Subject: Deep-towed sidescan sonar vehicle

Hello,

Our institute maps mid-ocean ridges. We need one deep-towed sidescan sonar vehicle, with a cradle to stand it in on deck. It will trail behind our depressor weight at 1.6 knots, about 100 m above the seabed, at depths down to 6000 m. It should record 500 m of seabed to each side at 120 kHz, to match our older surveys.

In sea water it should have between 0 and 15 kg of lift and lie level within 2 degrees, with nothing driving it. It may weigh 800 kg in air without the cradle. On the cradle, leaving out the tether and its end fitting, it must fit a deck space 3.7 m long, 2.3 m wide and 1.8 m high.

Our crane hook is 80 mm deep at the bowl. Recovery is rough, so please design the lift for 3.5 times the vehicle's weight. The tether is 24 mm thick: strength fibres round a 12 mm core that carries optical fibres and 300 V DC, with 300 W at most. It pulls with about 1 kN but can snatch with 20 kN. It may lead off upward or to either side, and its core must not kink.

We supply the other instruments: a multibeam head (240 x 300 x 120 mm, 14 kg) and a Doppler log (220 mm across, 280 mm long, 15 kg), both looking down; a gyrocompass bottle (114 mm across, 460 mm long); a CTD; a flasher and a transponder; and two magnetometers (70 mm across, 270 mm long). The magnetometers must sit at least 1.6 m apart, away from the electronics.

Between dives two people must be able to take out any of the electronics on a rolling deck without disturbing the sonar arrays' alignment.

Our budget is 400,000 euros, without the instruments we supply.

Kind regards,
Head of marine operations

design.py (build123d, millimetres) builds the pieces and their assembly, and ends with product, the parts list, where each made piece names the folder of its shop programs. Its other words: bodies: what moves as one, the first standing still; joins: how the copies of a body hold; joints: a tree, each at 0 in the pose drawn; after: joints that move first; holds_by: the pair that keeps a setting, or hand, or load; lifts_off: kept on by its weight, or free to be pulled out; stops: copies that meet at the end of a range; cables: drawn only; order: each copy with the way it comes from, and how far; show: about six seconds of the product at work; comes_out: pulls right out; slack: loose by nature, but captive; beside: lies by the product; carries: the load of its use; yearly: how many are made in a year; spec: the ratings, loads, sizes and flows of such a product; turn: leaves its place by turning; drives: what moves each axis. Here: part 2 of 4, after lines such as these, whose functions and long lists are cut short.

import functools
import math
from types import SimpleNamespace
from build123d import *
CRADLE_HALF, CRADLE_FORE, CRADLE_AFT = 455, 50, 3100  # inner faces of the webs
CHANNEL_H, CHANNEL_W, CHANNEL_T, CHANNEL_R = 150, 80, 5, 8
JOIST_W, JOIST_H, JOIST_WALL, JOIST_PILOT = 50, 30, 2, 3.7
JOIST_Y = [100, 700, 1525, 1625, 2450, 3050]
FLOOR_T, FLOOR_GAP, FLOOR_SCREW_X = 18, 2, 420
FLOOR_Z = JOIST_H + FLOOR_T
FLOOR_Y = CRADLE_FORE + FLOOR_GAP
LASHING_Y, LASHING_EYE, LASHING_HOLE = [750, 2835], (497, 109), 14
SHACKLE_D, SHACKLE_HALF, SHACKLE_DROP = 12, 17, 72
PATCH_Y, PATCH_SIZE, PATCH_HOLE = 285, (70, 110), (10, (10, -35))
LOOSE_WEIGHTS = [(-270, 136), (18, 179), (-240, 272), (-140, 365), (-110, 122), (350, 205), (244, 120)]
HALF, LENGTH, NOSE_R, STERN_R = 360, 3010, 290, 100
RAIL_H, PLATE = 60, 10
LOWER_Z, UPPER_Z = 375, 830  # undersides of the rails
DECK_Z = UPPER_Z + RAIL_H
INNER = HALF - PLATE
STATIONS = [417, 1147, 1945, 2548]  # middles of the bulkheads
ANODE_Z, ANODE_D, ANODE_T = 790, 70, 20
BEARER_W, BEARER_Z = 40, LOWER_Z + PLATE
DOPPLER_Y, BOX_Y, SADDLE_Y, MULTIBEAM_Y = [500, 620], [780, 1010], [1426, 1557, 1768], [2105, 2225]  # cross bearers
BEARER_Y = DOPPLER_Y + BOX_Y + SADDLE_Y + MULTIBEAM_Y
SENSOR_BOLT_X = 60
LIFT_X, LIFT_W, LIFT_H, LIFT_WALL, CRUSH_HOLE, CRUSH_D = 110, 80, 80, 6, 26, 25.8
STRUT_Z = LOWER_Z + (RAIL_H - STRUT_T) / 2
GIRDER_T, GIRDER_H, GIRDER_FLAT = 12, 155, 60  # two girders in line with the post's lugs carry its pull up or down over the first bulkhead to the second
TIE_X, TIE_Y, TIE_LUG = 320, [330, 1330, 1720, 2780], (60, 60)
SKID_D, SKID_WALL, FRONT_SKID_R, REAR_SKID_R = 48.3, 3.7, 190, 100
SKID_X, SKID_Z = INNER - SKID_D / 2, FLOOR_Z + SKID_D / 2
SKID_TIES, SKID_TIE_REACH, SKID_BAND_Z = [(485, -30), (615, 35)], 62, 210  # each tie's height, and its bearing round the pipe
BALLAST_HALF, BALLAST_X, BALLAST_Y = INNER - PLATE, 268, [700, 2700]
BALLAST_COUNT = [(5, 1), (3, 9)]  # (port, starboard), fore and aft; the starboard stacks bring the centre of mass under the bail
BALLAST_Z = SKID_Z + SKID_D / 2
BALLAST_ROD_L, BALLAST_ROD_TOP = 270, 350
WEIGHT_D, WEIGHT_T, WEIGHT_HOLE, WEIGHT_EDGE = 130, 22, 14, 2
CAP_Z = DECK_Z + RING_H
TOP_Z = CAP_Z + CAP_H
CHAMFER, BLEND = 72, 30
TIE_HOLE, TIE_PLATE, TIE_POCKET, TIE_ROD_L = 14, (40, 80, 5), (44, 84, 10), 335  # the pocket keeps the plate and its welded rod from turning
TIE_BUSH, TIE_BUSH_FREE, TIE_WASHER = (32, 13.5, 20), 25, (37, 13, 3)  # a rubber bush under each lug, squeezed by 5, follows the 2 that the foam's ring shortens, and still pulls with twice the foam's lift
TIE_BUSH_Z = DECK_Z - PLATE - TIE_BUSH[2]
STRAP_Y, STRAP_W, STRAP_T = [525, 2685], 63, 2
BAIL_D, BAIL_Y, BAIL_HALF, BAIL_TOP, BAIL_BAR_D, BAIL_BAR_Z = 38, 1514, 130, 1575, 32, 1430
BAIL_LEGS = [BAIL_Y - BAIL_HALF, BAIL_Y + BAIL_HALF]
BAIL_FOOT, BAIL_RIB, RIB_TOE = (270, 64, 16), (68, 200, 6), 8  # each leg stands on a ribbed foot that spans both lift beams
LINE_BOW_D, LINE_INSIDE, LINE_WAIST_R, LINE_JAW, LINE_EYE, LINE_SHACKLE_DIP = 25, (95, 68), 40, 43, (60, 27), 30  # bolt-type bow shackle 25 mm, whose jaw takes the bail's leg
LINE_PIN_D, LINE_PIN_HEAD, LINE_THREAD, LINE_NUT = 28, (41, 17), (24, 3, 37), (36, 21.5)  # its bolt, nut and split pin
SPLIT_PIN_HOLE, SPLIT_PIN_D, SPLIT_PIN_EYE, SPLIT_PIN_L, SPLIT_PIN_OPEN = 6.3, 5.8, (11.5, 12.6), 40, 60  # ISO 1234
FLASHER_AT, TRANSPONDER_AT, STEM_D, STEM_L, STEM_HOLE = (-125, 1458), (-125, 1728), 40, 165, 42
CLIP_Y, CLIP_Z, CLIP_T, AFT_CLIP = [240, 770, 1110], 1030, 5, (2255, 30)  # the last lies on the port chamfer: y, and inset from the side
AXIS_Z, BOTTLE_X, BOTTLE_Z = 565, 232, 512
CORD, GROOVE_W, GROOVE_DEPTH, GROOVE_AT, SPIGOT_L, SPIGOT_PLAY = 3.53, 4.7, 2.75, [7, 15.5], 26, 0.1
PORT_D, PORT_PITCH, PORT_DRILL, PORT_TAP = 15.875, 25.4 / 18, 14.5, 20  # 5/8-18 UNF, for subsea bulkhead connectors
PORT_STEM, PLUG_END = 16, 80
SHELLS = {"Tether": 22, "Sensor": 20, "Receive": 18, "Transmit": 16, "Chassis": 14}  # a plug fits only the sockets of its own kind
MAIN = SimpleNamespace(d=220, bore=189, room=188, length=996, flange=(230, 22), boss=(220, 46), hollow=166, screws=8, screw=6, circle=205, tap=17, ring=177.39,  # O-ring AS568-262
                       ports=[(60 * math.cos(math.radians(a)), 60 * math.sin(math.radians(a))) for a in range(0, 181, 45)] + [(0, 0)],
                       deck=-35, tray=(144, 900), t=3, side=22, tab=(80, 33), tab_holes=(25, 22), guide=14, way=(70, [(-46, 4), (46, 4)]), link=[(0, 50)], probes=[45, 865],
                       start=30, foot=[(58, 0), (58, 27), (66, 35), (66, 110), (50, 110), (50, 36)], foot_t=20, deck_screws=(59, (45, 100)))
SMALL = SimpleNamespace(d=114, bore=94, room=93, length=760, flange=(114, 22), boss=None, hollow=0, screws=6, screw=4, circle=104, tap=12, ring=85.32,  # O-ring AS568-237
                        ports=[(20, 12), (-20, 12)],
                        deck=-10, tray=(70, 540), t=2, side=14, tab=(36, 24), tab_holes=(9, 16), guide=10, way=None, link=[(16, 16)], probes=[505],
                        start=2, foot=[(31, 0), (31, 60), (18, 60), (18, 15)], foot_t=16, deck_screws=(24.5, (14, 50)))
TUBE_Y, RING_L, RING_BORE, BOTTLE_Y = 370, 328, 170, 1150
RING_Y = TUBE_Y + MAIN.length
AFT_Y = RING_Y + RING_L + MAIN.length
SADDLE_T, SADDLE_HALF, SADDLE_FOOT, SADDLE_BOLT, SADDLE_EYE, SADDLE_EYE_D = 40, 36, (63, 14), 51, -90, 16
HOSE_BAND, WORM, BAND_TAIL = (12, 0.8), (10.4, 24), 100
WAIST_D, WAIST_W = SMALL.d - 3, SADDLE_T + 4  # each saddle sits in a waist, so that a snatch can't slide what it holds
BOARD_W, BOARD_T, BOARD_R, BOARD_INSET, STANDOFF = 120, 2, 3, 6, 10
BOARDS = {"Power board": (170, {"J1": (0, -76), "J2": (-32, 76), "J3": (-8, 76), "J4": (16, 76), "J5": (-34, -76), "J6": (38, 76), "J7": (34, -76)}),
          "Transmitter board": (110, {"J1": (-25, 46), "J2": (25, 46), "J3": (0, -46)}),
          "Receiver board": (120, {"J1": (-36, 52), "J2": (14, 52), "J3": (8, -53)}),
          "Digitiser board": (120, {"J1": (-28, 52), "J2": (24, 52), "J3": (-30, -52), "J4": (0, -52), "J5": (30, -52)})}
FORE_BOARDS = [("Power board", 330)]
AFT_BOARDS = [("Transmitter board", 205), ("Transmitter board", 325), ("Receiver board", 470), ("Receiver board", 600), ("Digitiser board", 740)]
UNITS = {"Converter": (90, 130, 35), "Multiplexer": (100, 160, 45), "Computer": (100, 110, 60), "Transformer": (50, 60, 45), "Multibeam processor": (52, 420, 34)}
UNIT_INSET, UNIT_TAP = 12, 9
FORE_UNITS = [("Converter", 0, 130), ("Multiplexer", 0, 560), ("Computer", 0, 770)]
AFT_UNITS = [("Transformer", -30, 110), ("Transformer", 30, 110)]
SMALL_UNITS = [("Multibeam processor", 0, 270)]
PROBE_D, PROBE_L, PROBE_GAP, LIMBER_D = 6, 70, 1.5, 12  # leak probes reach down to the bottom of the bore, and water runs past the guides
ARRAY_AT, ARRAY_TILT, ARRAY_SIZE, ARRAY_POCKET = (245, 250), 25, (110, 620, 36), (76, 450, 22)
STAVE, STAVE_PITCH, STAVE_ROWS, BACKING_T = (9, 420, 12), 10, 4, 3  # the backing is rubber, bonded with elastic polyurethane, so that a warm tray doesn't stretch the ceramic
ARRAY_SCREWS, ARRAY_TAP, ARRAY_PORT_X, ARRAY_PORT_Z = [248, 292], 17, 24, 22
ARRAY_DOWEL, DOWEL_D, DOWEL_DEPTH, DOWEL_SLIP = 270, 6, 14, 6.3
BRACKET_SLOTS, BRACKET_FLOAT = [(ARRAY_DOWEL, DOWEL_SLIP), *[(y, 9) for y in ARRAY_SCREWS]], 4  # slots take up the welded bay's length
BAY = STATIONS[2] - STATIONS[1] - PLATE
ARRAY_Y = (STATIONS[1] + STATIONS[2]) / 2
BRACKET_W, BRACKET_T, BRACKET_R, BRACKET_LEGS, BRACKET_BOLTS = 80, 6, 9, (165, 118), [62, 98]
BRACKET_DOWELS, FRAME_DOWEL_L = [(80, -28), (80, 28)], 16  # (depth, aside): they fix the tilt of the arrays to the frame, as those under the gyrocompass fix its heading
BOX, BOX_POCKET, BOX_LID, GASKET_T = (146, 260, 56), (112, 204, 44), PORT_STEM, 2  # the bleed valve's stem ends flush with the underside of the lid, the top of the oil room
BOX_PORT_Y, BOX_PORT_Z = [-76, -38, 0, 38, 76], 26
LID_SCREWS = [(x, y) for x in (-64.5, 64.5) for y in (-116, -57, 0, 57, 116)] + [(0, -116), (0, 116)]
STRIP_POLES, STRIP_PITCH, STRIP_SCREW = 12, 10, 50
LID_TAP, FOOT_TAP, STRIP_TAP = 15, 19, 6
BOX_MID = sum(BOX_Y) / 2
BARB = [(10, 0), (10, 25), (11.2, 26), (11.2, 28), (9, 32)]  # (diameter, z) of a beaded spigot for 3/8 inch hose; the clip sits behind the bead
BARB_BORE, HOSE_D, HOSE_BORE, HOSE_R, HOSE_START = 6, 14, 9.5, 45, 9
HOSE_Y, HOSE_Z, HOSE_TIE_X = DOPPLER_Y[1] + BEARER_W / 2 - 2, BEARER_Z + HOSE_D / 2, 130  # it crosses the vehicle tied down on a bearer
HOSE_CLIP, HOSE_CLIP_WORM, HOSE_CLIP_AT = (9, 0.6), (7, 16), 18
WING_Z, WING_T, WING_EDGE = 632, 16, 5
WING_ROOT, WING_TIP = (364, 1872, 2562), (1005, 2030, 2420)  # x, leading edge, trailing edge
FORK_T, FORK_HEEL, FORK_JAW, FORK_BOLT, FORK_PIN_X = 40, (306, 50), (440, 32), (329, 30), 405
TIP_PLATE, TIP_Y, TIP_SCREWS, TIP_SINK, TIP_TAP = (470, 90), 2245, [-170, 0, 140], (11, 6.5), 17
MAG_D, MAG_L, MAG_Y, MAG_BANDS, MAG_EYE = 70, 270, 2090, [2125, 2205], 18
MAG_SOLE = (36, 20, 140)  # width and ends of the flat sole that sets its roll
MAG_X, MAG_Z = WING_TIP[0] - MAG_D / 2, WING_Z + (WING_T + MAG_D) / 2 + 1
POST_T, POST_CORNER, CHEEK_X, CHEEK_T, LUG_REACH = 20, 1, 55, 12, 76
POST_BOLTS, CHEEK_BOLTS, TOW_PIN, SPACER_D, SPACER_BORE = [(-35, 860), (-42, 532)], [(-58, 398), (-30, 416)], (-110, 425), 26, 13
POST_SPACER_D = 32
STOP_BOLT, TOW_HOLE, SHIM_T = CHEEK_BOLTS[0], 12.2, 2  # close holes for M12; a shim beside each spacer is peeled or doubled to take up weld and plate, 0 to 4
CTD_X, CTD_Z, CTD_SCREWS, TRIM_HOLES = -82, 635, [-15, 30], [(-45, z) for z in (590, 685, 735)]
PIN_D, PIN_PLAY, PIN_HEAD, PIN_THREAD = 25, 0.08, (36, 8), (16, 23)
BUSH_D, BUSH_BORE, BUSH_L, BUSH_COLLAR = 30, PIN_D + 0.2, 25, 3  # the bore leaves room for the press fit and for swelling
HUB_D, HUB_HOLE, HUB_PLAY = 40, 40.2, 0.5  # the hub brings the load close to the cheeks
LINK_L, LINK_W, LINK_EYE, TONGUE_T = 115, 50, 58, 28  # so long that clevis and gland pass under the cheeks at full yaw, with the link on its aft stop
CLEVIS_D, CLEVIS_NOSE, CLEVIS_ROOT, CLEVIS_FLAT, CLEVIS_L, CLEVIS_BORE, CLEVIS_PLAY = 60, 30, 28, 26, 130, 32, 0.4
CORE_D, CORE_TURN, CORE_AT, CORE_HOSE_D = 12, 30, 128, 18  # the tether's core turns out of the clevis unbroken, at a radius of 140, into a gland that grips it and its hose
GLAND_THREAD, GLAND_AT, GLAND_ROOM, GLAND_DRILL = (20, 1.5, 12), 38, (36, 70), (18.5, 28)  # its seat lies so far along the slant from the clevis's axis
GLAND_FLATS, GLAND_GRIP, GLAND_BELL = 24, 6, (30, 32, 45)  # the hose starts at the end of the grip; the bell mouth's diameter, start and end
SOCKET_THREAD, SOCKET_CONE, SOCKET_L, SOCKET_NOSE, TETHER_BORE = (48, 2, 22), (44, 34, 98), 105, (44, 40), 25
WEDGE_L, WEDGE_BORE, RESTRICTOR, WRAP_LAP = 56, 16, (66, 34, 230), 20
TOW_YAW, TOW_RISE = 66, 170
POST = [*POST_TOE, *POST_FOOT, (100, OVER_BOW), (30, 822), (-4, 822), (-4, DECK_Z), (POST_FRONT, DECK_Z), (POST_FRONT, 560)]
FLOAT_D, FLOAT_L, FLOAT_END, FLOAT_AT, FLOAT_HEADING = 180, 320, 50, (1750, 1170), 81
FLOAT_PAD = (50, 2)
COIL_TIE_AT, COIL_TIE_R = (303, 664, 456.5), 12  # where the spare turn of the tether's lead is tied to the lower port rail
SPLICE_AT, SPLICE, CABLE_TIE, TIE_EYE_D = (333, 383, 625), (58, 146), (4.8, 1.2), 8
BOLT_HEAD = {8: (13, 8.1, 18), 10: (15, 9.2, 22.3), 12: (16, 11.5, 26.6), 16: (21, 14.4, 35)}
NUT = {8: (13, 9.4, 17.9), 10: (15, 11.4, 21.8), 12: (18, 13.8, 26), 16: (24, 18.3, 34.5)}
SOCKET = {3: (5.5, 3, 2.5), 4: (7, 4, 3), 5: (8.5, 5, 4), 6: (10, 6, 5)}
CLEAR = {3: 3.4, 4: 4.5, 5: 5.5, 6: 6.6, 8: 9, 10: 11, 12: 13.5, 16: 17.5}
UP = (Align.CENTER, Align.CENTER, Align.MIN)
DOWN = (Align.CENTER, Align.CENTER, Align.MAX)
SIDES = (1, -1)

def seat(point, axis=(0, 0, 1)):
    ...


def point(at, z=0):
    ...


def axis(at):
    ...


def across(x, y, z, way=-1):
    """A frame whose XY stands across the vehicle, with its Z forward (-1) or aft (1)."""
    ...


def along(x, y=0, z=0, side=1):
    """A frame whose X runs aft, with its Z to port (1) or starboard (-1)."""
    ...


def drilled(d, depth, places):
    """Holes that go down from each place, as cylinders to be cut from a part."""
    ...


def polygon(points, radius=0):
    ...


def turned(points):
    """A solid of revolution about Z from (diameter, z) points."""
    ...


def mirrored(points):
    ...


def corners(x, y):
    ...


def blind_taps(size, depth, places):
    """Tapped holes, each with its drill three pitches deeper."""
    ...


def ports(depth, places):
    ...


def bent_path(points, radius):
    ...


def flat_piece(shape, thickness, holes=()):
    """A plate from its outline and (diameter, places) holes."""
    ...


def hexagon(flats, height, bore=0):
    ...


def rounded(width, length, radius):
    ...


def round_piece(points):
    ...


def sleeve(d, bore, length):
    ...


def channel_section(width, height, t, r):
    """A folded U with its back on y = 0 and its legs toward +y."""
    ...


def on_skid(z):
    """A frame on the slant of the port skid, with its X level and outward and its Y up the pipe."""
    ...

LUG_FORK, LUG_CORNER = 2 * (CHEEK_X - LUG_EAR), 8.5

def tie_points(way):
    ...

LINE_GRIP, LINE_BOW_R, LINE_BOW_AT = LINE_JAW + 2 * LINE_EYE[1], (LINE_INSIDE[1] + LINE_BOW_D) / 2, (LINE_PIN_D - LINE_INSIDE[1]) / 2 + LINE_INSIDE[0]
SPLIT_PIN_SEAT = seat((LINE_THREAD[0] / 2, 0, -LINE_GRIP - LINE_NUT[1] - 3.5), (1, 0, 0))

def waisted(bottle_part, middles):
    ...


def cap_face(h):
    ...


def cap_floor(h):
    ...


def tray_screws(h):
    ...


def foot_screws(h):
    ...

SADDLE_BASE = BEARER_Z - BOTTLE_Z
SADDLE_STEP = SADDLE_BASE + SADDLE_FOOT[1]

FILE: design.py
def make_saddle():
    edge = [(SADDLE_FOOT[0], SADDLE_BASE), (SADDLE_FOOT[0], SADDLE_STEP), (SADDLE_HALF, SADDLE_STEP), (SADDLE_HALF, -46)]
    with BuildPart() as saddle:
        with BuildSketch() as shape:
            Polygon(*edge, *mirrored(edge)[::-1], align=None)
            fillet(shape.vertices().filter_by(lambda v: abs(v.X) < SADDLE_HALF + 1 and v.Y < SADDLE_EYE), 5.5)
            Circle(WAIST_D / 2, mode=Mode.SUBTRACT)
        extrude(amount=SADDLE_T / 2, both=True)
        add(drilled(SADDLE_EYE_D, 2 * SADDLE_HALF, [seat((SADDLE_HALF, SADDLE_EYE, 0), (1, 0, 0))]), mode=Mode.SUBTRACT)
        add(drilled(CLEAR[8], SADDLE_FOOT[1], [seat((s * SADDLE_BOLT, SADDLE_STEP, 0), (0, 1, 0)) for s in SIDES]), mode=Mode.SUBTRACT)
    return saddle.part


def hose_band(radius, points, worm_at, strip=HOSE_BAND, worm=WORM, tail=0):
    """A band round a cylinder and, anticlockwise, any corners that it is strapped to."""
    def touch(point, way):
        angle = math.atan2(point[1], point[0]) + way * math.acos(radius / math.hypot(*point))
        return radius * math.cos(angle), radius * math.sin(angle)
    width, t = strip
    with BuildPart() as band:
        with BuildSketch() as loop:
            with BuildLine():
                if points:
                    run = Polyline(touch(points[0], -1), *points, touch(points[-1], 1))
                    TangentArc(run @ 1, run @ 0, tangent=run % 1)
                else:
                    CenterArc((0, 0), radius, 0, 360)
            inside = make_face()
            offset(amount=t)
            add(inside, mode=Mode.SUBTRACT)
        extrude(amount=width / 2, both=True)
        with Locations(Rot(0, 0, worm_at) * Pos(radius + 0.3 + worm[0] / 2, 0, 0)):
            Box(*worm, width + 2)
            if tail:
                Box(t, tail, width, align=(Align.CENTER, Align.MAX, Align.CENTER))
    return band.part


def make_saddle_band(tail=0):
    y = SADDLE_EYE + math.sqrt(SADDLE_EYE_D ** 2 - HOSE_BAND[0] ** 2) / 2
    return hose_band(WAIST_D / 2, [(-SADDLE_HALF, y), (SADDLE_HALF, y)], 20, tail=tail)


def make_connector(shell):
    with BuildPart() as connector:
        add(turned([(0, -PORT_STEM), (PORT_D, -PORT_STEM), (PORT_D, 0), (shell, 0), (shell, 26), (0, 26)]))
        add(hexagon(24, 10))
    return connector.part


def make_plug(shell):
    return round_piece([(0, 26), (shell, 26), (shell, 14), (shell + 8, 14), (shell + 8, 44), (shell + 2, 46), (15, PLUG_END), (0, PLUG_END)])


def port_fitting(d, length):
    with BuildPart() as fitting:
        add(turned([(0, -PORT_STEM), (PORT_D, -PORT_STEM), (PORT_D, 0), (20, 0), (20, 10), (d, 10), (d, length - 2), (d - 4, length), (0, length)]))
        add(hexagon(24, 10))
    return fitting.part


def make_relief_valve():
    return port_fitting(22, 26)


def make_depth_sensor():
    return port_fitting(38, 150)


# ---------------------------------------------------------------- chassis and boards

def board_holes(name):
    return corners(BOARD_W / 2 - BOARD_INSET, BOARDS[name][0] / 2 - BOARD_INSET)


def unit_holes(name):
    return corners(UNITS[name][0] / 2 - UNIT_INSET, UNITS[name][1] / 2 - UNIT_INSET)


def standoff_points(boards):
    return [(x, at + y) for name, at in boards for x, y in board_holes(name)]


def unit_points(units):
    return [(ux + x, uy + y) for name, ux, uy in units for x, y in unit_holes(name)]


TRAY_NECK, STANDOFF_D, EARTH_STUD, LUG_T, LUG_L = 15, 4.2, (-56, 160), 0.8, 18
FOOT_R, DECK_TAP = 5.5, 10


def deck_screws(h):
    return [(s * h.deck_screws[0], y) for s in SIDES for y in h.deck_screws[1]]


def tray_foot(h):
    """It is screwed to the cap, and its two arms reach under the tray beside the flanges, so that the cap alone can carry the chassis."""
    bar = h.foot[-1][1]
    with BuildPart() as foot:
        extrude(polygon(h.foot + mirrored(h.foot)[::-1], FOOT_R), -h.foot_t)
        add(drilled(CLEAR[h.screw], bar, [seat((x, bar, -h.foot_t / 2), (0, 1, 0)) for x, _ in foot_screws(h)]), mode=Mode.SUBTRACT)
        add(blind_taps(4, DECK_TAP, map(Location, deck_screws(h))), mode=Mode.SUBTRACT)
    return foot.part


def make_main_foot():
    return tray_foot(MAIN)


def make_small_foot():
    return tray_foot(SMALL)


def tray(h, boards, units, studs=()):
    """A folded deck with a flange down each side and a tab at its far end for the guide."""
    (width, length), t = h.tray, h.t
    with BuildPart() as sheet:
        with BuildSketch(Plane((0, length / 2, 0), x_dir=(0, 1, 0), z_dir=(-1, 0, 0))):
            add(channel_section(length, h.tab[1], t, t))
        extrude(amount=h.tab[0] / 2, both=True)
        split(bisect_by=Plane((0, length / 2, 0), z_dir=(0, 1, 0)))
        with BuildSketch(Plane((0, h.start, 0), x_dir=(1, 0, 0), z_dir=(0, 1, 0))):
            add(channel_section(width, h.side, t, t))
        extrude(amount=length - h.start - TRAY_NECK)
        add(drilled(CLEAR[h.screw], t, [seat((x, length, y - h.deck), (0, 1, 0)) for x, y in tray_screws(h)]), mode=Mode.SUBTRACT)
        add(drilled(STANDOFF_D, t, map(Location, standoff_points(boards))) + drilled(CLEAR[4], t, map(Location, [*unit_points(units), *deck_screws(h), *studs])), mode=Mode.SUBTRACT)
        add(drilled(CLEAR[PROBE_D], t, [Location((0, y)) for y in h.probes]), mode=Mode.SUBTRACT)
    return sheet.part


def make_power_tray():
    return tray(MAIN, FORE_BOARDS, FORE_UNITS, [EARTH_STUD])


def make_sonar_tray():
    return tray(MAIN, AFT_BOARDS, AFT_UNITS)


def make_small_tray():
    return tray(SMALL, [], SMALL_UNITS)


def make_earth_lug():
    with BuildPart() as lug:
        add(sleeve(8, 4.3, LUG_T))
        with Locations((0, -3, 0)):
            Box(4, LUG_L - 3, LUG_T, align=(Align.CENTER, Align.MAX, Align.MIN))
        with Locations(seat((0, -LUG_L, 2.4), (0, 1, 0))):
            Cylinder(2.2, LUG_L / 2, align=UP)
    return lug.part


def guide_d(h):
    return h.room - 0.8


def guide_disc(h):
    with BuildPart() as guide:
        Cylinder(guide_d(h) / 2, h.guide, align=UP)
        chamfer(guide.edges().group_by(Axis.Z)[-1], 1)
        with Locations(*tray_screws(h)):
            Hole(h.screw / 2)
        if h.way:
            with Locations(*h.way[1]):
                Hole(h.way[0] / 2)  # for leads and fingers
        with Locations((0, -guide_d(h) / 2)):
            Hole(LIMBER_D / 2)
        for place in h.link:
            with Locations(place):
                Hole(PORT_D / 2)
    return guide.part


def make_main_guide():
    return guide_disc(MAIN)


def make_small_guide():
    return guide_disc(SMALL)


def board(name):
    return flat_piece(RectangleRounded(BOARD_W, BOARDS[name][0], BOARD_R), BOARD_T, [(3.2, board_holes(name))])


def make_power_board():
    return board("Power board")


def make_transmitter_board():
    return board("Transmitter board")


def make_receiver_board():
    return board("Receiver board")


def make_digitiser_board():
    return board("Digitiser board")


def cased_unit(name):
    with BuildPart() as case:
        Box(*UNITS[name], align=UP)
        fillet(case.edges().filter_by(Axis.Z), 4)
        add(drilled(4, UNIT_TAP, [seat((x, y, 0), (0, 0, -1)) for x, y in unit_holes(name)]), mode=Mode.SUBTRACT)
    return case.part


# ---------------------------------------------------------------- arrays, junction box and sensors

ARRAY_FLOOR = ARRAY_SIZE[2] - ARRAY_POCKET[2]
ARRAY_PORTS = [(s * ARRAY_PORT_X, ARRAY_SIZE[1] / 2, ARRAY_PORT_Z) for s in SIDES]
ARRAY_WALL = (ARRAY_SIZE[1] - ARRAY_POCKET[1]) / 2
STAVE_X = [(k - (STAVE_ROWS - 1) / 2) * STAVE_PITCH for k in range(STAVE_ROWS)]


def array_pocket(play=0):
    return rounded(ARRAY_POCKET[0] - play, ARRAY_POCKET[1] - play, 9)


def make_array_tray():
    with BuildPart() as shell:
        Box(*ARRAY_SIZE, align=UP)
        extrude(Pos(0, 0, ARRAY_FLOOR) * array_pocket(), ARRAY_POCKET[2], mode=Mode.SUBTRACT)
        add(ports(ARRAY_WALL + 1, [seat(p, (0, 1, 0)) for p in ARRAY_PORTS]), mode=Mode.SUBTRACT)
        add(blind_taps(8, ARRAY_TAP, [seat((0, s * y, 0), (0, 0, -1)) for s in SIDES for y in ARRAY_SCREWS]), mode=Mode.SUBTRACT)
        add(drilled(DOWEL_D, DOWEL_DEPTH, [seat((0, s * ARRAY_DOWEL, 0), (0, 0, -1)) for s in SIDES]), mode=Mode.SUBTRACT)
    return shell.part


def make_array_backing():
    return flat_piece(array_pocket(1), BACKING_T)


def make_stave():
    with BuildPart() as stave:
        Box(*STAVE, align=UP)
    return stave.part


def make_potting():
    with BuildPart() as resin:
        extrude(array_pocket(), ARRAY_POCKET[2] - BACKING_T)
        with Locations(*[(x, 0, 0) for x in STAVE_X]):
            Box(*STAVE, align=UP, mode=Mode.SUBTRACT)
        with Locations(*[seat((x, y - PORT_TAP, z - ARRAY_FLOOR - BACKING_T), (0, -1, 0)) for x, y, z in ARRAY_PORTS]):
            Cylinder(PORT_DRILL / 2, ARRAY_WALL - PORT_TAP + 0.4, align=UP)  # it fills the leads' ways too, so that no air is left
    return resin.part


def make_array_bracket():
    foot, leg = BRACKET_LEGS
    with BuildPart() as bracket:
        with BuildSketch(Plane((0, 0, 0), x_dir=(0, 1, 0), z_dir=(-1, 0, 0))):
            add(channel_section(BAY, leg, BRACKET_T, BRACKET_R))
        extrude(amount=BRACKET_W / 2, both=True)
        split(bisect_by=Plane((0, BAY / 2 - foot, 0), z_dir=(0, 1, 0)))
        with BuildSketch():
            for y, width in BRACKET_SLOTS:
                with Locations((0, y)):
                    SlotCenterToCenter(BRACKET_FLOAT, width, rotation=90)
        extrude(amount=-BRACKET_T, mode=Mode.SUBTRACT)
        add(drilled(CLEAR[8], BRACKET_T, [seat((0, BAY / 2, -z), (0, 1, 0)) for z in BRACKET_BOLTS]), mode=Mode.SUBTRACT)
        add(drilled(DOWEL_D, BRACKET_T, [seat((x, BAY / 2, -z), (0, 1, 0)) for z, x in BRACKET_DOWELS]), mode=Mode.SUBTRACT)
    return bracket.part


BOX_FLOOR, BOX_WALL, BOX_END = BOX[2] - BOX_POCKET[2], (BOX[0] - BOX_POCKET[0]) / 2, (BOX[1] - BOX_POCKET[1]) / 2
BOX_PORTS = [(-BOX[0] / 2, y, BOX_PORT_Z) for y in BOX_PORT_Y]
BOX_INLET = seat((0, -BOX[1] / 2, BOX_PORT_Z), (0, -1, 0))  # oil from the compensator comes in low, and drives the air out through the lid
BOX_EARTH = (34, 60, BOX_FLOOR)
BOX_FEET = corners(SADDLE_BOLT, BOX_Y[1] - BOX_MID)


def box_rim():
    return RectangleRounded(*BOX[:2], 8) - RectangleRounded(*BOX_POCKET[:2], 9)


def make_junction_box():
    rim = box_rim()
    with BuildPart() as box:
        extrude(rounded(*BOX[:2], 8), BOX_FLOOR)
        extrude(rim, BOX[2])
        add(drilled(PORT_D, BOX_WALL, [seat(p, (-1, 0, 0)) for p in BOX_PORTS]) + ports(BOX_END, [BOX_INLET]), mode=Mode.SUBTRACT)
        add(blind_taps(5, LID_TAP, [Location((x, y, BOX[2])) for x, y in LID_SCREWS]), mode=Mode.SUBTRACT)
        add(blind_taps(8, FOOT_TAP, [seat((x, y, 0), (0, 0, -1)) for x, y in BOX_FEET]), mode=Mode.SUBTRACT)
        add(blind_taps(3, STRIP_TAP, [Location((0, s * STRIP_SCREW, BOX_FLOOR)) for s in SIDES]) + blind_taps(4, STRIP_TAP, [Location(BOX_EARTH)]), mode=Mode.SUBTRACT)
    return box.part


def make_box_gasket():
    return flat_piece(box_rim(), GASKET_T, [(CLEAR[5], LID_SCREWS)])


def make_box_lid():
    return flat_piece(RectangleRounded(*BOX[:2], 8), BOX_LID, [(CLEAR[5], LID_SCREWS), (PORT_D, [(0, 0)])])


def make_terminal_strip():
    with BuildPart() as strip:
        Box(19, STRIP_POLES * STRIP_PITCH, 7, align=UP)
        with GridLocations(12, STRIP_PITCH, 2, STRIP_POLES):
            Cylinder(3, 15, align=UP)
        with Locations(*[(0, s * STRIP_SCREW, 7) for s in SIDES]):
            Hole(CLEAR[3] / 2)
    return strip.part


def make_hose_tail():
    with BuildPart() as tail:
        add(turned([(BARB_BORE, -PORT_STEM), (PORT_D, -PORT_STEM), (PORT_D, 0), *BARB, (BARB_BORE, BARB[-1][1])]))
        add(hexagon(22, HOSE_START - 1, BARB_BORE))
    return tail.part


def make_oil_hose():
    start, end = (point(at, HOSE_START) for at in OIL_ENDS)
    path = bent_path([start, (start.X, HOSE_Y, start.Z), (start.X, HOSE_Y, HOSE_Z), (HOSE_TIE_X + 20, HOSE_Y, HOSE_Z), (end.X, HOSE_Y, end.Z), end], HOSE_R)
    with BuildPart() as hose:
        with BuildSketch(Plane(start, z_dir=axis(OIL_ENDS[0]))):
            Circle(HOSE_D / 2)
            Circle(HOSE_BORE / 2, mode=Mode.SUBTRACT)
        sweep(path=path)
    return hose.part


def make_hose_clip():
    return hose_band(HOSE_D / 2 - 0.2, [], 90, HOSE_CLIP, HOSE_CLIP_WORM)


def make_hose_tie():
    fore, aft = (DOPPLER_Y[1] + s * BEARER_W / 2 - HOSE_Y for s in (-1, 1))
    return hose_band(HOSE_D / 2, [(fore, BEARER_Z - HOSE_Z), (fore, LOWER_Z - HOSE_Z), (aft, LOWER_Z - HOSE_Z)], 45, CABLE_TIE, (6, 8))


def bottle(d, length, gland=16):
    """A bought instrument in its own pressure case, with a moulded gland at its +Z end."""
    return round_piece([(0, 0), (d - 8, 0), (d, 4), (d, length - 4), (d - 8, length), *([(gland + 8, length), (gland, length + 30), (0, length + 30)] if gland else [(0, length)])])


def make_compensator():
    with BuildPart() as unit:
        add(bottle(SMALL.d, COMPENSATOR_L, None))
        add(Pos(0, 0, COMPENSATOR_L) * make_hose_tail())
    return waisted(unit.part, [COMPENSATOR_L / 2 + y - BOX_MID for y in BOX_Y])


def make_gyrocompass():
    """Its two machined feet are the datum of its roll and pitch; a dowel in each sets its heading."""
    half, high = GYRO_FOOT
    edge = [(half, SADDLE_BASE), (half, SADDLE_BASE + high), (SADDLE_HALF, SADDLE_BASE + high), (SADDLE_HALF, 0)]
    with BuildPart() as unit:
        add(bottle(SMALL.d, GYRO_L))
        for z in GYRO_FEET:
            extrude(Pos(0, 0, z) * polygon(edge + mirrored(edge)[::-1]), BEARER_W / 2, both=True)
        add(drilled(8, FOOT_TAP, [seat(p, (0, -1, 0)) for p in GYRO_TAPS]), mode=Mode.SUBTRACT)
        add(drilled(DOWEL_D + 0.05, 8, [seat((0, SADDLE_BASE, z), (0, -1, 0)) for z in GYRO_FEET]), mode=Mode.SUBTRACT)
    return unit.part


COMPENSATOR_L, GYRO_L, GYRO_FOOT, GYRO_Y = 320, 460, (63, 25), SADDLE_Y[::2]
GYRO_END = (sum(GYRO_Y) + GYRO_L) / 2
GYRO_FEET = [GYRO_END - y for y in GYRO_Y]
GYRO_TAPS = [(s * SADDLE_BOLT, SADDLE_BASE, z) for s in SIDES for z in GYRO_FEET]
DOPPLER_D, DOPPLER_L, DOPPLER_HEAD = 180, 235, (220, 45)
DOPPLER_TAPS = corners(SENSOR_BOLT_X, (DOPPLER_Y[1] - DOPPLER_Y[0]) / 2)
MULTIBEAM, MULTIBEAM_MID = (240, 300, 120), 2115  # its fan of 120 degrees passes ahead of the rear skids
MULTIBEAM_TAPS = [(s * SENSOR_BOLT_X, y - MULTIBEAM_MID) for s in SIDES for y in MULTIBEAM_Y]


def make_doppler_case():
    d = DOPPLER_HEAD[0]
    with BuildPart() as case:
        add(turned([(0, 0), (d - 10, 0), (d - 10, -25), (DOPPLER_D, -25), (DOPPLER_D, 30 - DOPPLER_L), (d, 20 - DOPPLER_L), (d, -DOPPLER_L), (0, -DOPPLER_L)]))
        add(drilled(8, 19, map(Location, DOPPLER_TAPS)), mode=Mode.SUBTRACT)
        with Locations(seat((0, 0, -60), (0, 1, 0))):
            Cylinder(10, DOPPLER_D / 2 + 25, align=UP)
    return case.part


def make_doppler_head():
    d, height = DOPPLER_HEAD
    with BuildPart() as head:
        Cylinder(d / 2, height, align=DOWN)
        with Locations(*[Rot(0, 0, 45 + 90 * k) * Pos(40, 0, -height) * Rot(0, -20, 0) for k in range(4)]):  # four beams
            Box(d, d, height, align=(Align.MIN, Align.CENTER, Align.MAX), mode=Mode.SUBTRACT)
    return head.part


def make_multibeam():
    with BuildPart() as head:
        Box(*MULTIBEAM, align=DOWN)
        fillet(head.edges().filter_by(Axis.Y).group_by(Axis.Z)[0], 90)
        add(drilled(8, 19, map(Location, MULTIBEAM_TAPS)), mode=Mode.SUBTRACT)
        with Locations(seat((0, 0, -50), (1, 0, 0))):
            Cylinder(10, MULTIBEAM[0] / 2 + 25, align=UP)
    return head.part


CTD_D, CTD_ENDS, CTD_GUARD = 56, (-85, 130), (140, -90, -55)
CTD_FOOT = -POST_T / 2 - CTD_X


def make_ctd():
    """Along Y, with its foot toward +X."""
    with BuildPart() as probe:
        with Locations(seat((0, CTD_ENDS[0], 0), (0, 1, 0))):
            add(bottle(CTD_D, CTD_ENDS[1] - CTD_ENDS[0]))
        with Locations((0, sum(CTD_SCREWS) / 2, 0)):
            Box(CTD_FOOT, 75, 30, align=(Align.MIN, Align.CENTER, Align.CENTER))
        add(drilled(8, 19, [seat((CTD_FOOT, y, 0), (1, 0, 0)) for y in CTD_SCREWS]), mode=Mode.SUBTRACT)
    return probe.part


def make_ctd_guard():
    d, fore, aft = CTD_GUARD
    with BuildPart() as guard:
        add(sleeve(d, d - 6, aft - fore))
        with BuildSketch():
            with PolarLocations(d / 4, 3):
                Rectangle(d / 2 - 4, 4)
            Circle(CTD_D / 2, mode=Mode.SUBTRACT)
        extrude(amount=15)
    return guard.part


def make_splice():
    with BuildPart() as splice:
        with BuildSketch(Plane.XZ):
            Ellipse(SPLICE[0] / 2, SPLICE[1] / 2)
            with Locations((8, 0)):
                Rectangle(SPLICE[0], SPLICE[1], align=(Align.MIN, Align.CENTER), mode=Mode.INTERSECT)
        revolve(axis=Axis.Z)
    return splice.part


def make_splice_tie():
    behind = STATIONS[0] + PLATE / 2 - SPLICE_AT[1]
    return hose_band(SPLICE[0] / 2, [(HALF - SPLICE_AT[0], behind), (-SPLICE[0] / 2, behind)], 250, CABLE_TIE, (6, 8))


def make_skid_tie():
    return hose_band(SKID_D / 2, [(SKID_TIE_REACH + 9, -6), (SKID_TIE_REACH + 9, 6)], 120, CABLE_TIE, (6, 8))


def make_coil_tie():
    x, _, z = COIL_TIE_AT
    return hose_band(COIL_TIE_R, [(INNER - x, LOWER_Z - z), (HALF - x, LOWER_Z - z), (HALF - x, LOWER_Z + RAIL_H - z)], 110, CABLE_TIE, (6, 8))


def make_anode():
    return round_piece([(CLEAR[8], 0), (ANODE_D, 0), (ANODE_D - 8, ANODE_T), (CLEAR[8], ANODE_T)])


# ---------------------------------------------------------------- wings

FORK_Y = [y - PLATE / 2 - FORK_T / 2 for y in STATIONS[2:]]
WING_EYES = [(MAG_X - MAG_D / 2, y) for y in MAG_BANDS]
TIP_TAPS = [(WING_TIP[0], TIP_Y + y, 0) for y in TIP_SCREWS]


def wing_outline():
    return [(WING_ROOT[0], WING_ROOT[1]), (WING_TIP[0], WING_TIP[1]), (WING_TIP[0], WING_TIP[2]), (WING_ROOT[0], WING_ROOT[2])]


def make_wing():
    with BuildPart() as wing:
        extrude(polygon(wing_outline()), WING_T / 2, both=True)
        fillet([e for e in wing.edges() if e.bounding_box().size.X > 1], WING_EDGE)
        with Locations(*[(FORK_PIN_X, y) for y in FORK_Y]):
            Hole(CLEAR[10] / 2)
        with Locations(*WING_EYES):
            Hole(MAG_EYE / 2)
        add(blind_taps(6, TIP_TAP, [seat(p, (1, 0, 0)) for p in TIP_TAPS]), mode=Mode.SUBTRACT)
    return wing.part


def make_wing_fork():
    (heel, high), (jaw, low) = FORK_HEEL, FORK_JAW
    edge = [(heel, high), (HALF - 5, high), (HALF + 25, low), (jaw, low), (jaw, WING_T / 2 + 0.1), (WING_ROOT[0] - 6, WING_T / 2 + 0.1)]
    with BuildPart() as fork:
        with BuildSketch() as shape:
            Polygon(*edge, *[(x, -y) for x, y in edge[::-1]], align=None)
            fillet(shape.vertices().filter_by(lambda v: v.X < jaw), 5.5)
            with Locations(*[(FORK_BOLT[0], s * FORK_BOLT[1]) for s in SIDES]):
                Circle(CLEAR[10] / 2, mode=Mode.SUBTRACT)
        extrude(amount=FORK_T / 2, both=True)
        add(drilled(CLEAR[10], 2 * low, [seat((FORK_PIN_X, low, 0), (0, 1, 0))]), mode=Mode.SUBTRACT)
    return fork.part


def make_tip_plate():
    with BuildPart() as tip:
        extrude(rounded(*TIP_PLATE, 25), WING_T)
        with Locations(*[(y, 0, WING_T) for y in TIP_SCREWS]):
            CounterBoreHole(CLEAR[6] / 2, TIP_SINK[0] / 2, TIP_SINK[1])
    return tip.part

def make_magnetometer():
    width, start, end = MAG_SOLE
    with BuildPart() as unit:
        add(bottle(MAG_D, MAG_L, 12))
        with Locations((0, 0, start)):
            Box(width, MAG_Z - WING_Z - WING_T / 2, end - start, align=(Align.CENTER, Align.MAX, Align.MIN))
    return unit.part


def make_magnetometer_band():
    r, low = MAG_D / 2, WING_Z - MAG_Z
    return hose_band(r, [(-r, low - WING_T / 2), (r, low - TIP_PLATE[1] / 2), (r + WING_T, low - TIP_PLATE[1] / 2), (r + WING_T, low + TIP_PLATE[1] / 2)], 130)


# ---------------------------------------------------------------- tow joint

POST_HOLES = [(TOW_HOLE, POST_BOLTS + CHEEK_BOLTS[1:]), (CLEAR[12], TRIM_HOLES), (CLEAR[8], [(y, CTD_Z) for y in CTD_SCREWS])]


def make_tow_post():
    with BuildSketch() as post:
        add(polygon(POST))
        offset(amount=-POST_CORNER, kind=Kind.INTERSECTION)
        offset(amount=POST_CORNER)  # rounds the outside corners only
    return flat_piece(post.sketch, POST_T, POST_HOLES)


SPACER_L, TOW_GRIP, YAW_GRIP = CHEEK_X - POST_T / 2 - SHIM_T, 2 * (CHEEK_X + CHEEK_T), 2 * CLEVIS_FLAT
HUB_HALF, SLEEVE_L = CHEEK_X - BUSH_COLLAR - HUB_PLAY, LUG_FORK


def make_post_spacer():
    return sleeve(POST_SPACER_D, SPACER_BORE, SPACER_L)


def make_stop_sleeve():
    return sleeve(SPACER_D, SPACER_BORE, SLEEVE_L)


def pin_outline(grip):
    """(diameter, z) from the threaded tip to the head, whose underside is z = 0."""
    d, (thread, length) = PIN_D - PIN_PLAY, PIN_THREAD
    return [(thread - 3, -grip - length), (thread, 1.5 - grip - length), (thread, 0.2 - grip), (d - 1, 0.2 - grip), (d, 0.7 - grip), (d, 0), (PIN_HEAD[0], 0), (PIN_HEAD[0], PIN_HEAD[1])]


PIN_RELIEF, PIN_FLATS, PIN_COLLAR = (13, 4), 30, 2


def tow_pin(grip):
    outline, (root, width) = pin_outline(grip), PIN_RELIEF
    with BuildPart() as pin:
        add(turned([(0, outline[0][1]), *outline, (0, PIN_HEAD[1])]))
        with Locations((0, 0, 0.2 - grip - width)):
            add(sleeve(PIN_D, root, width), mode=Mode.SUBTRACT)
        with Locations(*[(s * PIN_FLATS, 0, PIN_COLLAR) for s in SIDES]):
            Box(PIN_FLATS, 2 * PIN_HEAD[0], PIN_HEAD[1], align=UP, mode=Mode.SUBTRACT)  # spanner flats
    return pin.part


def make_pitch_pin():
    return tow_pin(TOW_GRIP)


def make_yaw_pin():
    return tow_pin(YAW_GRIP)


BUSH_SEAT = BUSH_D + 0.1  # pressed in, and shut in by the cheeks and the clevis


def make_pitch_bush():
    return round_piece([(BUSH_BORE, BUSH_COLLAR), (HUB_D, BUSH_COLLAR), (HUB_D, 0), (BUSH_SEAT, 0), (BUSH_SEAT, 0.5 - BUSH_L), (BUSH_SEAT - 1, -BUSH_L), (BUSH_BORE, -BUSH_L)])


def make_yaw_bush():
    return round_piece([(BUSH_BORE, 0), (BUSH_SEAT, 0), (BUSH_SEAT, TONGUE_T - 0.5), (BUSH_SEAT - 1, TONGUE_T), (BUSH_BORE, TONGUE_T)])


def make_link_hub():
    return sleeve(HUB_D, BUSH_D, 2 * HUB_HALF)


def make_tow_link():
    with BuildPart() as link:
        with BuildSketch(Plane.YZ) as side:
            Circle(LINK_EYE / 2)
            Rectangle(TONGUE_T, LINK_L + LINK_W / 2, align=(Align.CENTER, Align.MAX))
            fillet(side.vertices().filter_by(lambda v: -LINK_EYE < v.Y < -1), 10.5)
            Circle(HUB_HOLE / 2, mode=Mode.SUBTRACT)
        extrude(amount=LINK_W / 2, both=True)
        with BuildSketch(Plane.XZ):
            SlotCenterPoint((0, 0), (0, LINK_L), LINK_W)
            with Locations((0, -LINK_L)):
                Circle(BUSH_D / 2, mode=Mode.SUBTRACT)
        extrude(amount=LINK_EYE, both=True, mode=Mode.INTERSECT)
    return link.part


CLEVIS_END, CLEVIS_RELIEF, CLEVIS_BEVEL = CLEVIS_L + SOCKET_THREAD[2], (45, 4), 12
CLEVIS_FLOOR, GLAND_TAP = CORE_AT - 16, GLAND_THREAD[2] + 3
GLAND_SEAT = Pos(0, 0, CORE_AT) * Rot(180 + CORE_TURN, 0, 0) * Pos(0, 0, GLAND_AT)


def make_clevis():
    thread = SOCKET_THREAD[0]
    with BuildPart() as clevis:
        add(turned([(0, -CLEVIS_NOSE), (CLEVIS_D - 2 * CLEVIS_BEVEL, -CLEVIS_NOSE), (CLEVIS_D, CLEVIS_BEVEL - CLEVIS_NOSE), (CLEVIS_D, CLEVIS_L), (CLEVIS_RELIEF[0], CLEVIS_L), (CLEVIS_RELIEF[0], CLEVIS_L + CLEVIS_RELIEF[1]),
                    (thread, CLEVIS_L + CLEVIS_RELIEF[1]), (thread, CLEVIS_END - 1.5), (thread - 3, CLEVIS_END), (CLEVIS_BORE, CLEVIS_END), (CLEVIS_BORE, CLEVIS_FLOOR), (0, CLEVIS_FLOOR)]))
        with BuildSketch(Plane.XY.offset(CLEVIS_ROOT)):
            Rectangle(2 * CLEVIS_D, TONGUE_T + CLEVIS_PLAY)
            with Locations(*[(0, s * (CLEVIS_FLAT + 10)) for s in SIDES]):
                Rectangle(2 * CLEVIS_D, 20)
        extrude(amount=-CLEVIS_D, mode=Mode.SUBTRACT)
        add(drilled(PIN_D, YAW_GRIP, [seat((0, CLEVIS_FLAT, 0), (0, 1, 0))]), mode=Mode.SUBTRACT)
        (room, height), (core, depth), port = GLAND_ROOM, GLAND_DRILL, GLAND_THREAD[0]
        add(GLAND_SEAT * turned([(0, height), (room, height), (room, 0), (port, 0), (port, -GLAND_TAP), (core, -GLAND_TAP), (core, -depth), (0, -depth)]), mode=Mode.SUBTRACT)
    return clevis.part


def make_core_gland():
    (d, _, stem), (bell, start, end) = GLAND_THREAD, GLAND_BELL
    with BuildPart() as gland:
        with BuildSketch(Plane.XZ):
            with BuildLine():
                Polyline((bell / 2 - 2, end), (bell / 2, end), (d / 2 + 1, start), (d / 2 + 1, 0), (d / 2, 0), (d / 2, -stem), (CORE_D / 2 + 2, -stem))
                TangentArc((CORE_D / 2, -stem / 2), (CORE_D / 2 + 2, -stem), tangent=(0, -1))
                Polyline((CORE_D / 2, -stem / 2), (CORE_D / 2, GLAND_GRIP), (CORE_HOSE_D / 2, GLAND_GRIP), (CORE_HOSE_D / 2, start))
                TangentArc((CORE_HOSE_D / 2, start), (bell / 2 - 2, end), tangent=(0, 1))
            make_face()
        revolve(axis=Axis.Z)
        with Locations((0, 0, 0), (0, 0, start - 10)):  # body and clamp nut
            add(hexagon(GLAND_FLATS, 10, d))
    return gland.part


SOCKET_END, SOCKET_RELIEF = SOCKET_L + SOCKET_NOSE[1], (48.6, 4)


def make_socket():
    thread, (mouth, start, end) = SOCKET_THREAD[0], SOCKET_CONE
    return round_piece([(thread, 0), (CLEVIS_D, 0), (CLEVIS_D, SOCKET_L), (SOCKET_NOSE[0], SOCKET_L), (SOCKET_NOSE[0], SOCKET_END - 1), (SOCKET_NOSE[0] - 2, SOCKET_END),
                        (TETHER_BORE, SOCKET_END), (TETHER_BORE, end), (mouth, start), (SOCKET_RELIEF[0], start), (SOCKET_RELIEF[0], start - SOCKET_RELIEF[1]), (thread, start - SOCKET_RELIEF[1])])


def wedge_d(z):
    """The wedge's diameter so far from its thick end."""
    # The socket is run down onto the clevis while tether and core stand still.
    # The tether's strength fibres, spread round the wedge, set it 3 further back, and resin fills socket and clevis up to the gland and locks the thread
    mouth, start, end = SOCKET_CONE
    return mouth - 0.2 - (mouth - TETHER_BORE) * z / (end - start)


def make_wedge():
    return round_piece([(WEDGE_BORE, 0), (wedge_d(0), 0), (wedge_d(WEDGE_L), WEDGE_L), (WEDGE_BORE, WEDGE_L)])


RESTRICTOR_SEAT = (SOCKET_NOSE[0] + 0.1, SOCKET_NOSE[1] + 1)


def make_restrictor():
    root, tip, length = RESTRICTOR
    bore, depth = RESTRICTOR_SEAT
    return round_piece([(bore, 0), (root, 0), (root, length / 2), (tip, length), (TETHER_BORE, length), (TETHER_BORE, depth), (bore, depth)])


def make_float():
    with BuildPart() as egg:
        with BuildSketch(Plane.XZ):
            with BuildLine():
                Polyline((FLOAT_END / 2, FLOAT_L / 2), (TETHER_BORE / 2, FLOAT_L / 2), (TETHER_BORE / 2, -FLOAT_L / 2), (FLOAT_END / 2, -FLOAT_L / 2))
                ThreePointArc((FLOAT_END / 2, -FLOAT_L / 2), (FLOAT_D / 2, 0), (FLOAT_END / 2, FLOAT_L / 2))
            make_face()
        revolve(axis=Axis.Z)
    return egg.part


def make_float_pad():
    with BuildPart() as pad:
        Cylinder(FLOAT_D / 2 + FLOAT_PAD[1], FLOAT_PAD[0])
        add(make_float(), mode=Mode.SUBTRACT)
    return pad.part.solids().sort_by(SortBy.VOLUME)[-1]


# ---------------------------------------------------------------- standard parts

def flange_head(d, flats, height, flange):
    with BuildPart() as head:
        add(hexagon(flats, height))
        add(turned([(0, 0), (flange, 0), (flange, 0.15 * d), (flats - 1, 0.3 * d), (0, 0.3 * d)]))
    return head.part


def flange_bolt(d, length):
    with BuildPart() as bolt:
        add(flange_head(d, *BOLT_HEAD[d]))
        Cylinder(d / 2, length, align=DOWN)
    return bolt.part


def flange_nut(d):
    with BuildPart() as nut:
        add(flange_head(d, *NUT[d]))
        Hole(d / 2)
    return nut.part


def socket_screw(d, length):
    head, height, key = SOCKET[d]
    with BuildPart() as screw:
        add(turned([(0, -length), (d, -length), (d, 0), (head, 0), (head, 0.9 * height), (0.9 * head, height), (0, height)]))
        with BuildSketch(Plane.XY.offset(height)):
            RegularPolygon(key / 2, 6, major_radius=False)
        extrude(amount=-0.55 * height, mode=Mode.SUBTRACT)
    return screw.part


def rod(d, length):
    return round_piece([(0, 0), (d, 0), (d, -length), (0, -length)])


def dowel(length):
    return round_piece([(0, 0), (4.8, 0), (DOWEL_D, 0.6), (DOWEL_D, length - 0.6), (4.8, length), (0, length)])


def make_floor_screw():
    return round_piece([(0, -25), (1, -25), (4.8, -21.2), (4.8, 0), (9.1, 0), (9.1, 2.3), (6.1, 4), (0, 4)])


# ---------------------------------------------------------------- where each copy stands

TURN = Rot(0, 0, 180)
RAILS = [z + RAIL_H / 2 for z in (LOWER_Z, UPPER_Z)]
MAIN_CAPS = [across(0, TUBE_Y, AXIS_Z, -1), across(0, AFT_Y, AXIS_Z, 1)]
SMALL_CAPS = [across(BOTTLE_X, BOTTLE_Y, BOTTLE_Z, -1), across(BOTTLE_X, BOTTLE_Y + SMALL.length, BOTTLE_Z, 1)]
CHASSIS = [(MAIN, MAIN_CAPS[0], FORE_BOARDS, FORE_UNITS), (MAIN, MAIN_CAPS[1], AFT_BOARDS, AFT_UNITS), (SMALL, SMALL_CAPS[1], [], SMALL_UNITS)]
TRAYS = [cap * Location(Plane((0, h.deck, cap_floor(h)), x_dir=(1, 0, 0), z_dir=(0, 1, 0))) for h, cap, _, _ in CHASSIS]
GUIDES = [cap * Pos(0, 0, cap_floor(h) - h.tray[1]) * Rot(0, 180, 0) for h, cap, _, _ in CHASSIS]
BOARD_Z = STANDOFF - MAIN.t
RING_ENDS = [across(0, RING_Y, AXIS_Z, 1), across(0, RING_Y + RING_L, AXIS_Z, -1)]
LINERS = [across(0, y + way * PLATE / 2, AXIS_Z, way) for y, way in zip(STATIONS, (-1, 1, 1, 1))]
SADDLES = [across(BOTTLE_X, y, BOTTLE_Z) for y in SADDLE_Y] + [across(-BOTTLE_X, y, BOTTLE_Z, 1) for y in BOX_Y]
ARRAYS = [Pos(s * ARRAY_AT[0], ARRAY_Y, ARRAY_AT[1]) * Rot(0, s * (90 + ARRAY_TILT), 0) for s in SIDES]
BRACKETS = [at * end for at in ARRAYS for end in (Location(), TURN)]
JUNCTION = Pos(BOTTLE_X, BOX_MID, BEARER_Z)
LID = JUNCTION * Pos(0, 0, BOX[2] + 0.8 * GASKET_T)
COMPENSATOR = across(-BOTTLE_X, BOX_MID + COMPENSATOR_L / 2, BOTTLE_Z)
OIL_ENDS = [COMPENSATOR * Pos(0, 0, COMPENSATOR_L), JUNCTION * BOX_INLET]
DOPPLER, MULTIBEAM_AT = Pos(0, sum(DOPPLER_Y) / 2, LOWER_Z), Pos(0, MULTIBEAM_MID, LOWER_Z)
TIPS = [along(s * WING_TIP[0], TIP_Y, WING_Z, s) for s in SIDES]
STACKS = [(s * BALLAST_X, y, count) for y, counts in zip(BALLAST_Y, BALLAST_COUNT) for s, count in zip(SIDES, counts)]
BAIL_SEATS = [(s * LIFT_X, y, DECK_Z - LIFT_H) for y in BAIL_LEGS for s in SIDES]
LINE_PIN_Z = BAIL_BAR_Z + (BAIL_BAR_D + LINE_PIN_D) / 2
LINE_PIN_Y = BAIL_Y - math.sqrt((BAIL_HALF - (BAIL_D + LINE_PIN_D) / 2) ** 2 - (LINE_PIN_Z - BAIL_TOP + BAIL_HALF) ** 2)
LINE_SHACKLE = Location(Plane((0, LINE_PIN_Y, LINE_PIN_Z), x_dir=(0, 0, 1), z_dir=(0, 1, 0))) * Rot(0, LINE_SHACKLE_DIP, 0)
LINE_PIN = LINE_SHACKLE * seat((0, LINE_GRIP / 2, 0), (0, 1, 0))
GUSSET = on_skid(RAILS[0])
GYRO = across(-BOTTLE_X, GYRO_END, BOTTLE_Z)
TIES = tie_points(-1) + tie_points(1)
LINK = Pos(0, *TOW_PIN)
CLEVIS = LINK * Pos(0, 0, -LINK_L) * Rot(0, 180 - TOW_YAW, 0)
EARTHS = [TRAYS[0] * Pos(EARTH_STUD), JUNCTION * Pos(BOX_EARTH)]
PROBES = [(h, deck * Pos(0, y)) for deck, (h, *_) in zip(TRAYS, CHASSIS) for y in h.probes]
FLOAT_WAY = Vector(1, 0, 0).rotate(Axis.Z, FLOAT_HEADING)
FLOAT = Location(Plane((*FLOAT_AT, FLOAT_D / 2 + FLOAT_PAD[1] + HOSE_BAND[1]), x_dir=(0, 0, 1), z_dir=FLOAT_WAY))
FORE_PORTS, AFT_PORTS = [[cap * Pos(x, y, cap_face(MAIN)) for x, y in MAIN.ports] for cap in MAIN_CAPS]
BOTTLE_PORTS = [cap * Pos(x, y, cap_face(SMALL)) for cap in SMALL_CAPS for x, y in SMALL.ports]
SONAR_PORTS = [at * seat(p, (0, 1, 0)) for at in ARRAYS for p in ARRAY_PORTS]
JUNCTION_PORTS = [JUNCTION * seat(p, (-1, 0, 0)) for p in BOX_PORTS]
LINK_PORTS = [at * Pos(*h.link[0], h.guide) for at, (h, *_) in zip(GUIDES, CHASSIS)]
CONNECTORS = {"Tether": [FORE_PORTS[4], JUNCTION_PORTS[0], JUNCTION_PORTS[2]], "Sensor": [*FORE_PORTS[:4], *BOTTLE_PORTS[1:], JUNCTION_PORTS[1], *JUNCTION_PORTS[3:]],
              "Receive": [AFT_PORTS[1], AFT_PORTS[3], SONAR_PORTS[0], SONAR_PORTS[3]], "Transmit": [AFT_PORTS[0], AFT_PORTS[4], *SONAR_PORTS[1:3]], "Chassis": LINK_PORTS}
SOCKETS, PLUGS = ({"Sensor": word.title(), **{kind: f"{kind} {word}" for kind in SHELLS if kind != "Sensor"}} for word in ("connector", "plug"))


def rings_on(shoulders):
    return [at * Pos(0, 0, -z - GROOVE_W / 2) for at in shoulders for z in GROOVE_AT]


def on_trays(name):
    return [deck * Pos(0, y, BOARD_Z) for deck, (_, _, boards, _) in zip(TRAYS, CHASSIS) for kind, y in boards if kind == name] + \
        [deck * Pos(x, y, 0) for deck, (_, _, _, units) in zip(TRAYS, CHASSIS) for kind, x, y in units if kind == name]


def tab_seats(k):
    h = CHASSIS[k][0]
    return [TRAYS[k] * seat((x, h.tray[1] - h.t, y - h.deck), (0, -1, 0)) for x, y in tray_screws(h)]


def foot_seats(k):
    h = CHASSIS[k][0]
    return [TRAYS[k] * seat((x, h.foot[-1][1], y - h.deck), (0, 1, 0)) for x, y in foot_screws(h)]


PLACES = {
    "Side beam": [along(CRADLE_HALF, CRADLE_FORE, CHANNEL_H / 2)],
    "Starboard beam": [along(-CRADLE_HALF, CRADLE_FORE, CHANNEL_H / 2, -1)],
    "End beam": [across(way * CRADLE_HALF, y, CHANNEL_H / 2, way) for y, way in ((CRADLE_FORE, -1), (CRADLE_AFT, 1))],
    "Joist": [Pos(0, y, JOIST_H / 2) for y in JOIST_Y],
    "Floor panel": [Pos(0, FLOOR_Y, JOIST_H), Pos(0, CRADLE_AFT - FLOOR_GAP, JOIST_H) * TURN],
    "Floor screw": [Pos(s * FLOOR_SCREW_X, y, FLOOR_Z) for s in SIDES for y in JOIST_Y],
    "Lashing lug": [across(0, y + s * PLATE / 2, 0, -s) for s in SIDES for y in LASHING_Y],
    "Web patch": [along(CRADLE_HALF + CHANNEL_T, PATCH_Y, CHANNEL_H / 2)],
    "Shackle": [Pos(s * LASHING_EYE[0], y, LASHING_EYE[1] - 1) for s in SIDES for y in LASHING_Y],
    "Shackle pin": [seat((s * LASHING_EYE[0], y + SHACKLE_HALF + SHACKLE_D / 2 + 1, LASHING_EYE[1] - 1), (0, 1, 0)) for s in SIDES for y in LASHING_Y],
    "Spare weight": [Pos(x, y, FLOOR_Z) for x, y in LOOSE_WEIGHTS],
    "Nose bow": [Pos(0, 0, z) for z in RAILS],
    "Stern bow": [Pos(0, LENGTH, z) * TURN for z in RAILS],
    "Side rail": [along(s * (HALF - PLATE / 2), STATIONS[0], z) for s in SIDES for z in RAILS],
    "Bulkhead": [across(0, y + PLATE / 2, 0) for y in STATIONS],
    "Side trim": [across(0, y + s * PLATE / 2, 0, -s) for y in STATIONS for s in SIDES],
    "Keel trim": [across(0, STATIONS[0] + PLATE / 2, 0)],
    "Cross bearer": [Pos(0, y, LOWER_Z) for y in BEARER_Y],
    "Lift beam": [Pos(s * LIFT_X, ARRAY_Y, DECK_Z - LIFT_H / 2) for s in SIDES],
    "Crush tube": [Pos(p) for p in BAIL_SEATS],
    "Tie lug": [Location(Plane((0, y, DECK_Z - PLATE / 2), x_dir=(x, 0, 0), z_dir=(0, 0, x if y in TIE_Y[::2] else -x))) * Pos(0, 0, -PLATE / 2) for x, y in TIES],
    "Port skid": [Location()],
    "Starboard skid": [Location()],
    "Rear skid": [Pos(s * SKID_X, 0, 0) for s in SIDES],
    "Skid gusset": [Location(GUSSET) * Pos(0, 0, -PLATE / 2), Location(Plane(*mirrored([GUSSET.origin, GUSSET.x_dir, -GUSSET.z_dir]))) * Pos(0, 0, -PLATE / 2)],
    "Skid tie": [Location(on_skid(z)) * Rot(-90, 0, 0) * Rot(0, 0, a) for z, a in SKID_TIES],
    "Skid band": [Pos(s * SKID_X, LENGTH - STERN_R, SKID_BAND_Z) for s in SIDES],
    "Ballast bar": [Pos(0, y, BALLAST_Z) for y in BALLAST_Y],
    "Post lug": [along(CHEEK_X), along(-CHEEK_X - CHEEK_T)],
    "Tow strut": [Pos(0, 0, STRUT_Z)],
    **dict.fromkeys(["Nose girder", "Bay girder"], [along(CHEEK_X), along(-CHEEK_X - GIRDER_T)]),
    "Cheek lug": [Location()],
    "Tow cheek": [along(CHEEK_X), along(-CHEEK_X - CHEEK_T)],
    "Anode": [across(0, y + PLATE / 2, ANODE_Z, 1) for y in STATIONS],
    "Trim weight": [Pos(x, y, BALLAST_Z + PLATE + k * WEIGHT_T) for x, y, count in STACKS for k in range(count)],
    "Ballast rod": [Pos(x, y, BALLAST_ROD_TOP) for x, y, _ in STACKS],
    "Ballast nut": [seat((x, y, BALLAST_Z), (0, 0, -1)) for x, y, _ in STACKS] + [Pos(x, y, BALLAST_Z + PLATE + count * WEIGHT_T) for x, y, count in STACKS],
    "Fore block": [Pos(0, 0, DECK_Z)],
    "Aft block": [Pos(0, 0, DECK_Z)],
    "Fore cap": [Pos(0, 0, CAP_Z)],
    "Aft cap": [Pos(0, 0, CAP_Z)],
    "Tie rod": [Pos(x, y, CAP_Z + TIE_PLATE[2] + 2) for x, y in TIES],
    "Tie plate": [Pos(x, y, CAP_Z) for x, y in TIES],
    **{name: [seat((x, y, z), (0, 0, -1)) for x, y in TIES] for name, z in (("Tie bush", DECK_Z - PLATE + 0.3), ("Tie washer", TIE_BUSH_Z), ("Tie nut", TIE_BUSH_Z - TIE_WASHER[2]))},
    "Foam strap": [across(0, y, UPPER_Z) for y in STRAP_Y],
    "Bail": [Pos(0, BAIL_Y, 0)],
    "Bail bar": [Pos(0, BAIL_Y, BAIL_BAR_Z) * Rot(0, 0, 90)],
    "Bail foot": [Pos(0, y, DECK_Z) for y in BAIL_LEGS],
    "Bail rib": [across(s * BAIL_D / 2, y + s * BAIL_RIB[2] / 2, DECK_Z + BAIL_FOOT[2], -s) for y in BAIL_LEGS for s in SIDES],
    "Line shackle": [LINE_SHACKLE],
    "Line shackle pin": [LINE_PIN],
    "Line shackle nut": [LINE_PIN * seat((0, 0, -LINE_GRIP), (0, 0, -1))],
    "Split pin": [LINE_PIN * Pos(0, 0, (SPLIT_PIN_D - SPLIT_PIN_HOLE) / 2) * SPLIT_PIN_SEAT * Rot(0, 0, 90)],
    "Flasher": [Pos(*FLASHER_AT, TOP_Z)],
    "Transponder": [Pos(*TRANSPONDER_AT, TOP_Z)],
    "Stem nut": [seat((*p, CAP_Z), (0, 0, -1)) for p in (FLASHER_AT, TRANSPONDER_AT)],
    "Line clip": [Pos(0, y, TOP_Z) for y in CLIP_Y] + [across(0, 0, CLIP_Z), Pos(HALF - AFT_CLIP[1], AFT_CLIP[0], TOP_Z - CHAMFER + AFT_CLIP[1]) * Rot(0, 45, 0)],
    "Main tube": [across(0, TUBE_Y, AXIS_Z, 1), across(0, AFT_Y, AXIS_Z, -1)],
    "Centre ring": RING_ENDS[:1],
    "Main cap": MAIN_CAPS,
    "Main seal": rings_on(MAIN_CAPS + RING_ENDS),
    "Band half": [at * half for at in RING_ENDS for half in (Location(), TURN)],
    "Liner": [at * half for at in LINERS for half in (Location(), TURN)],
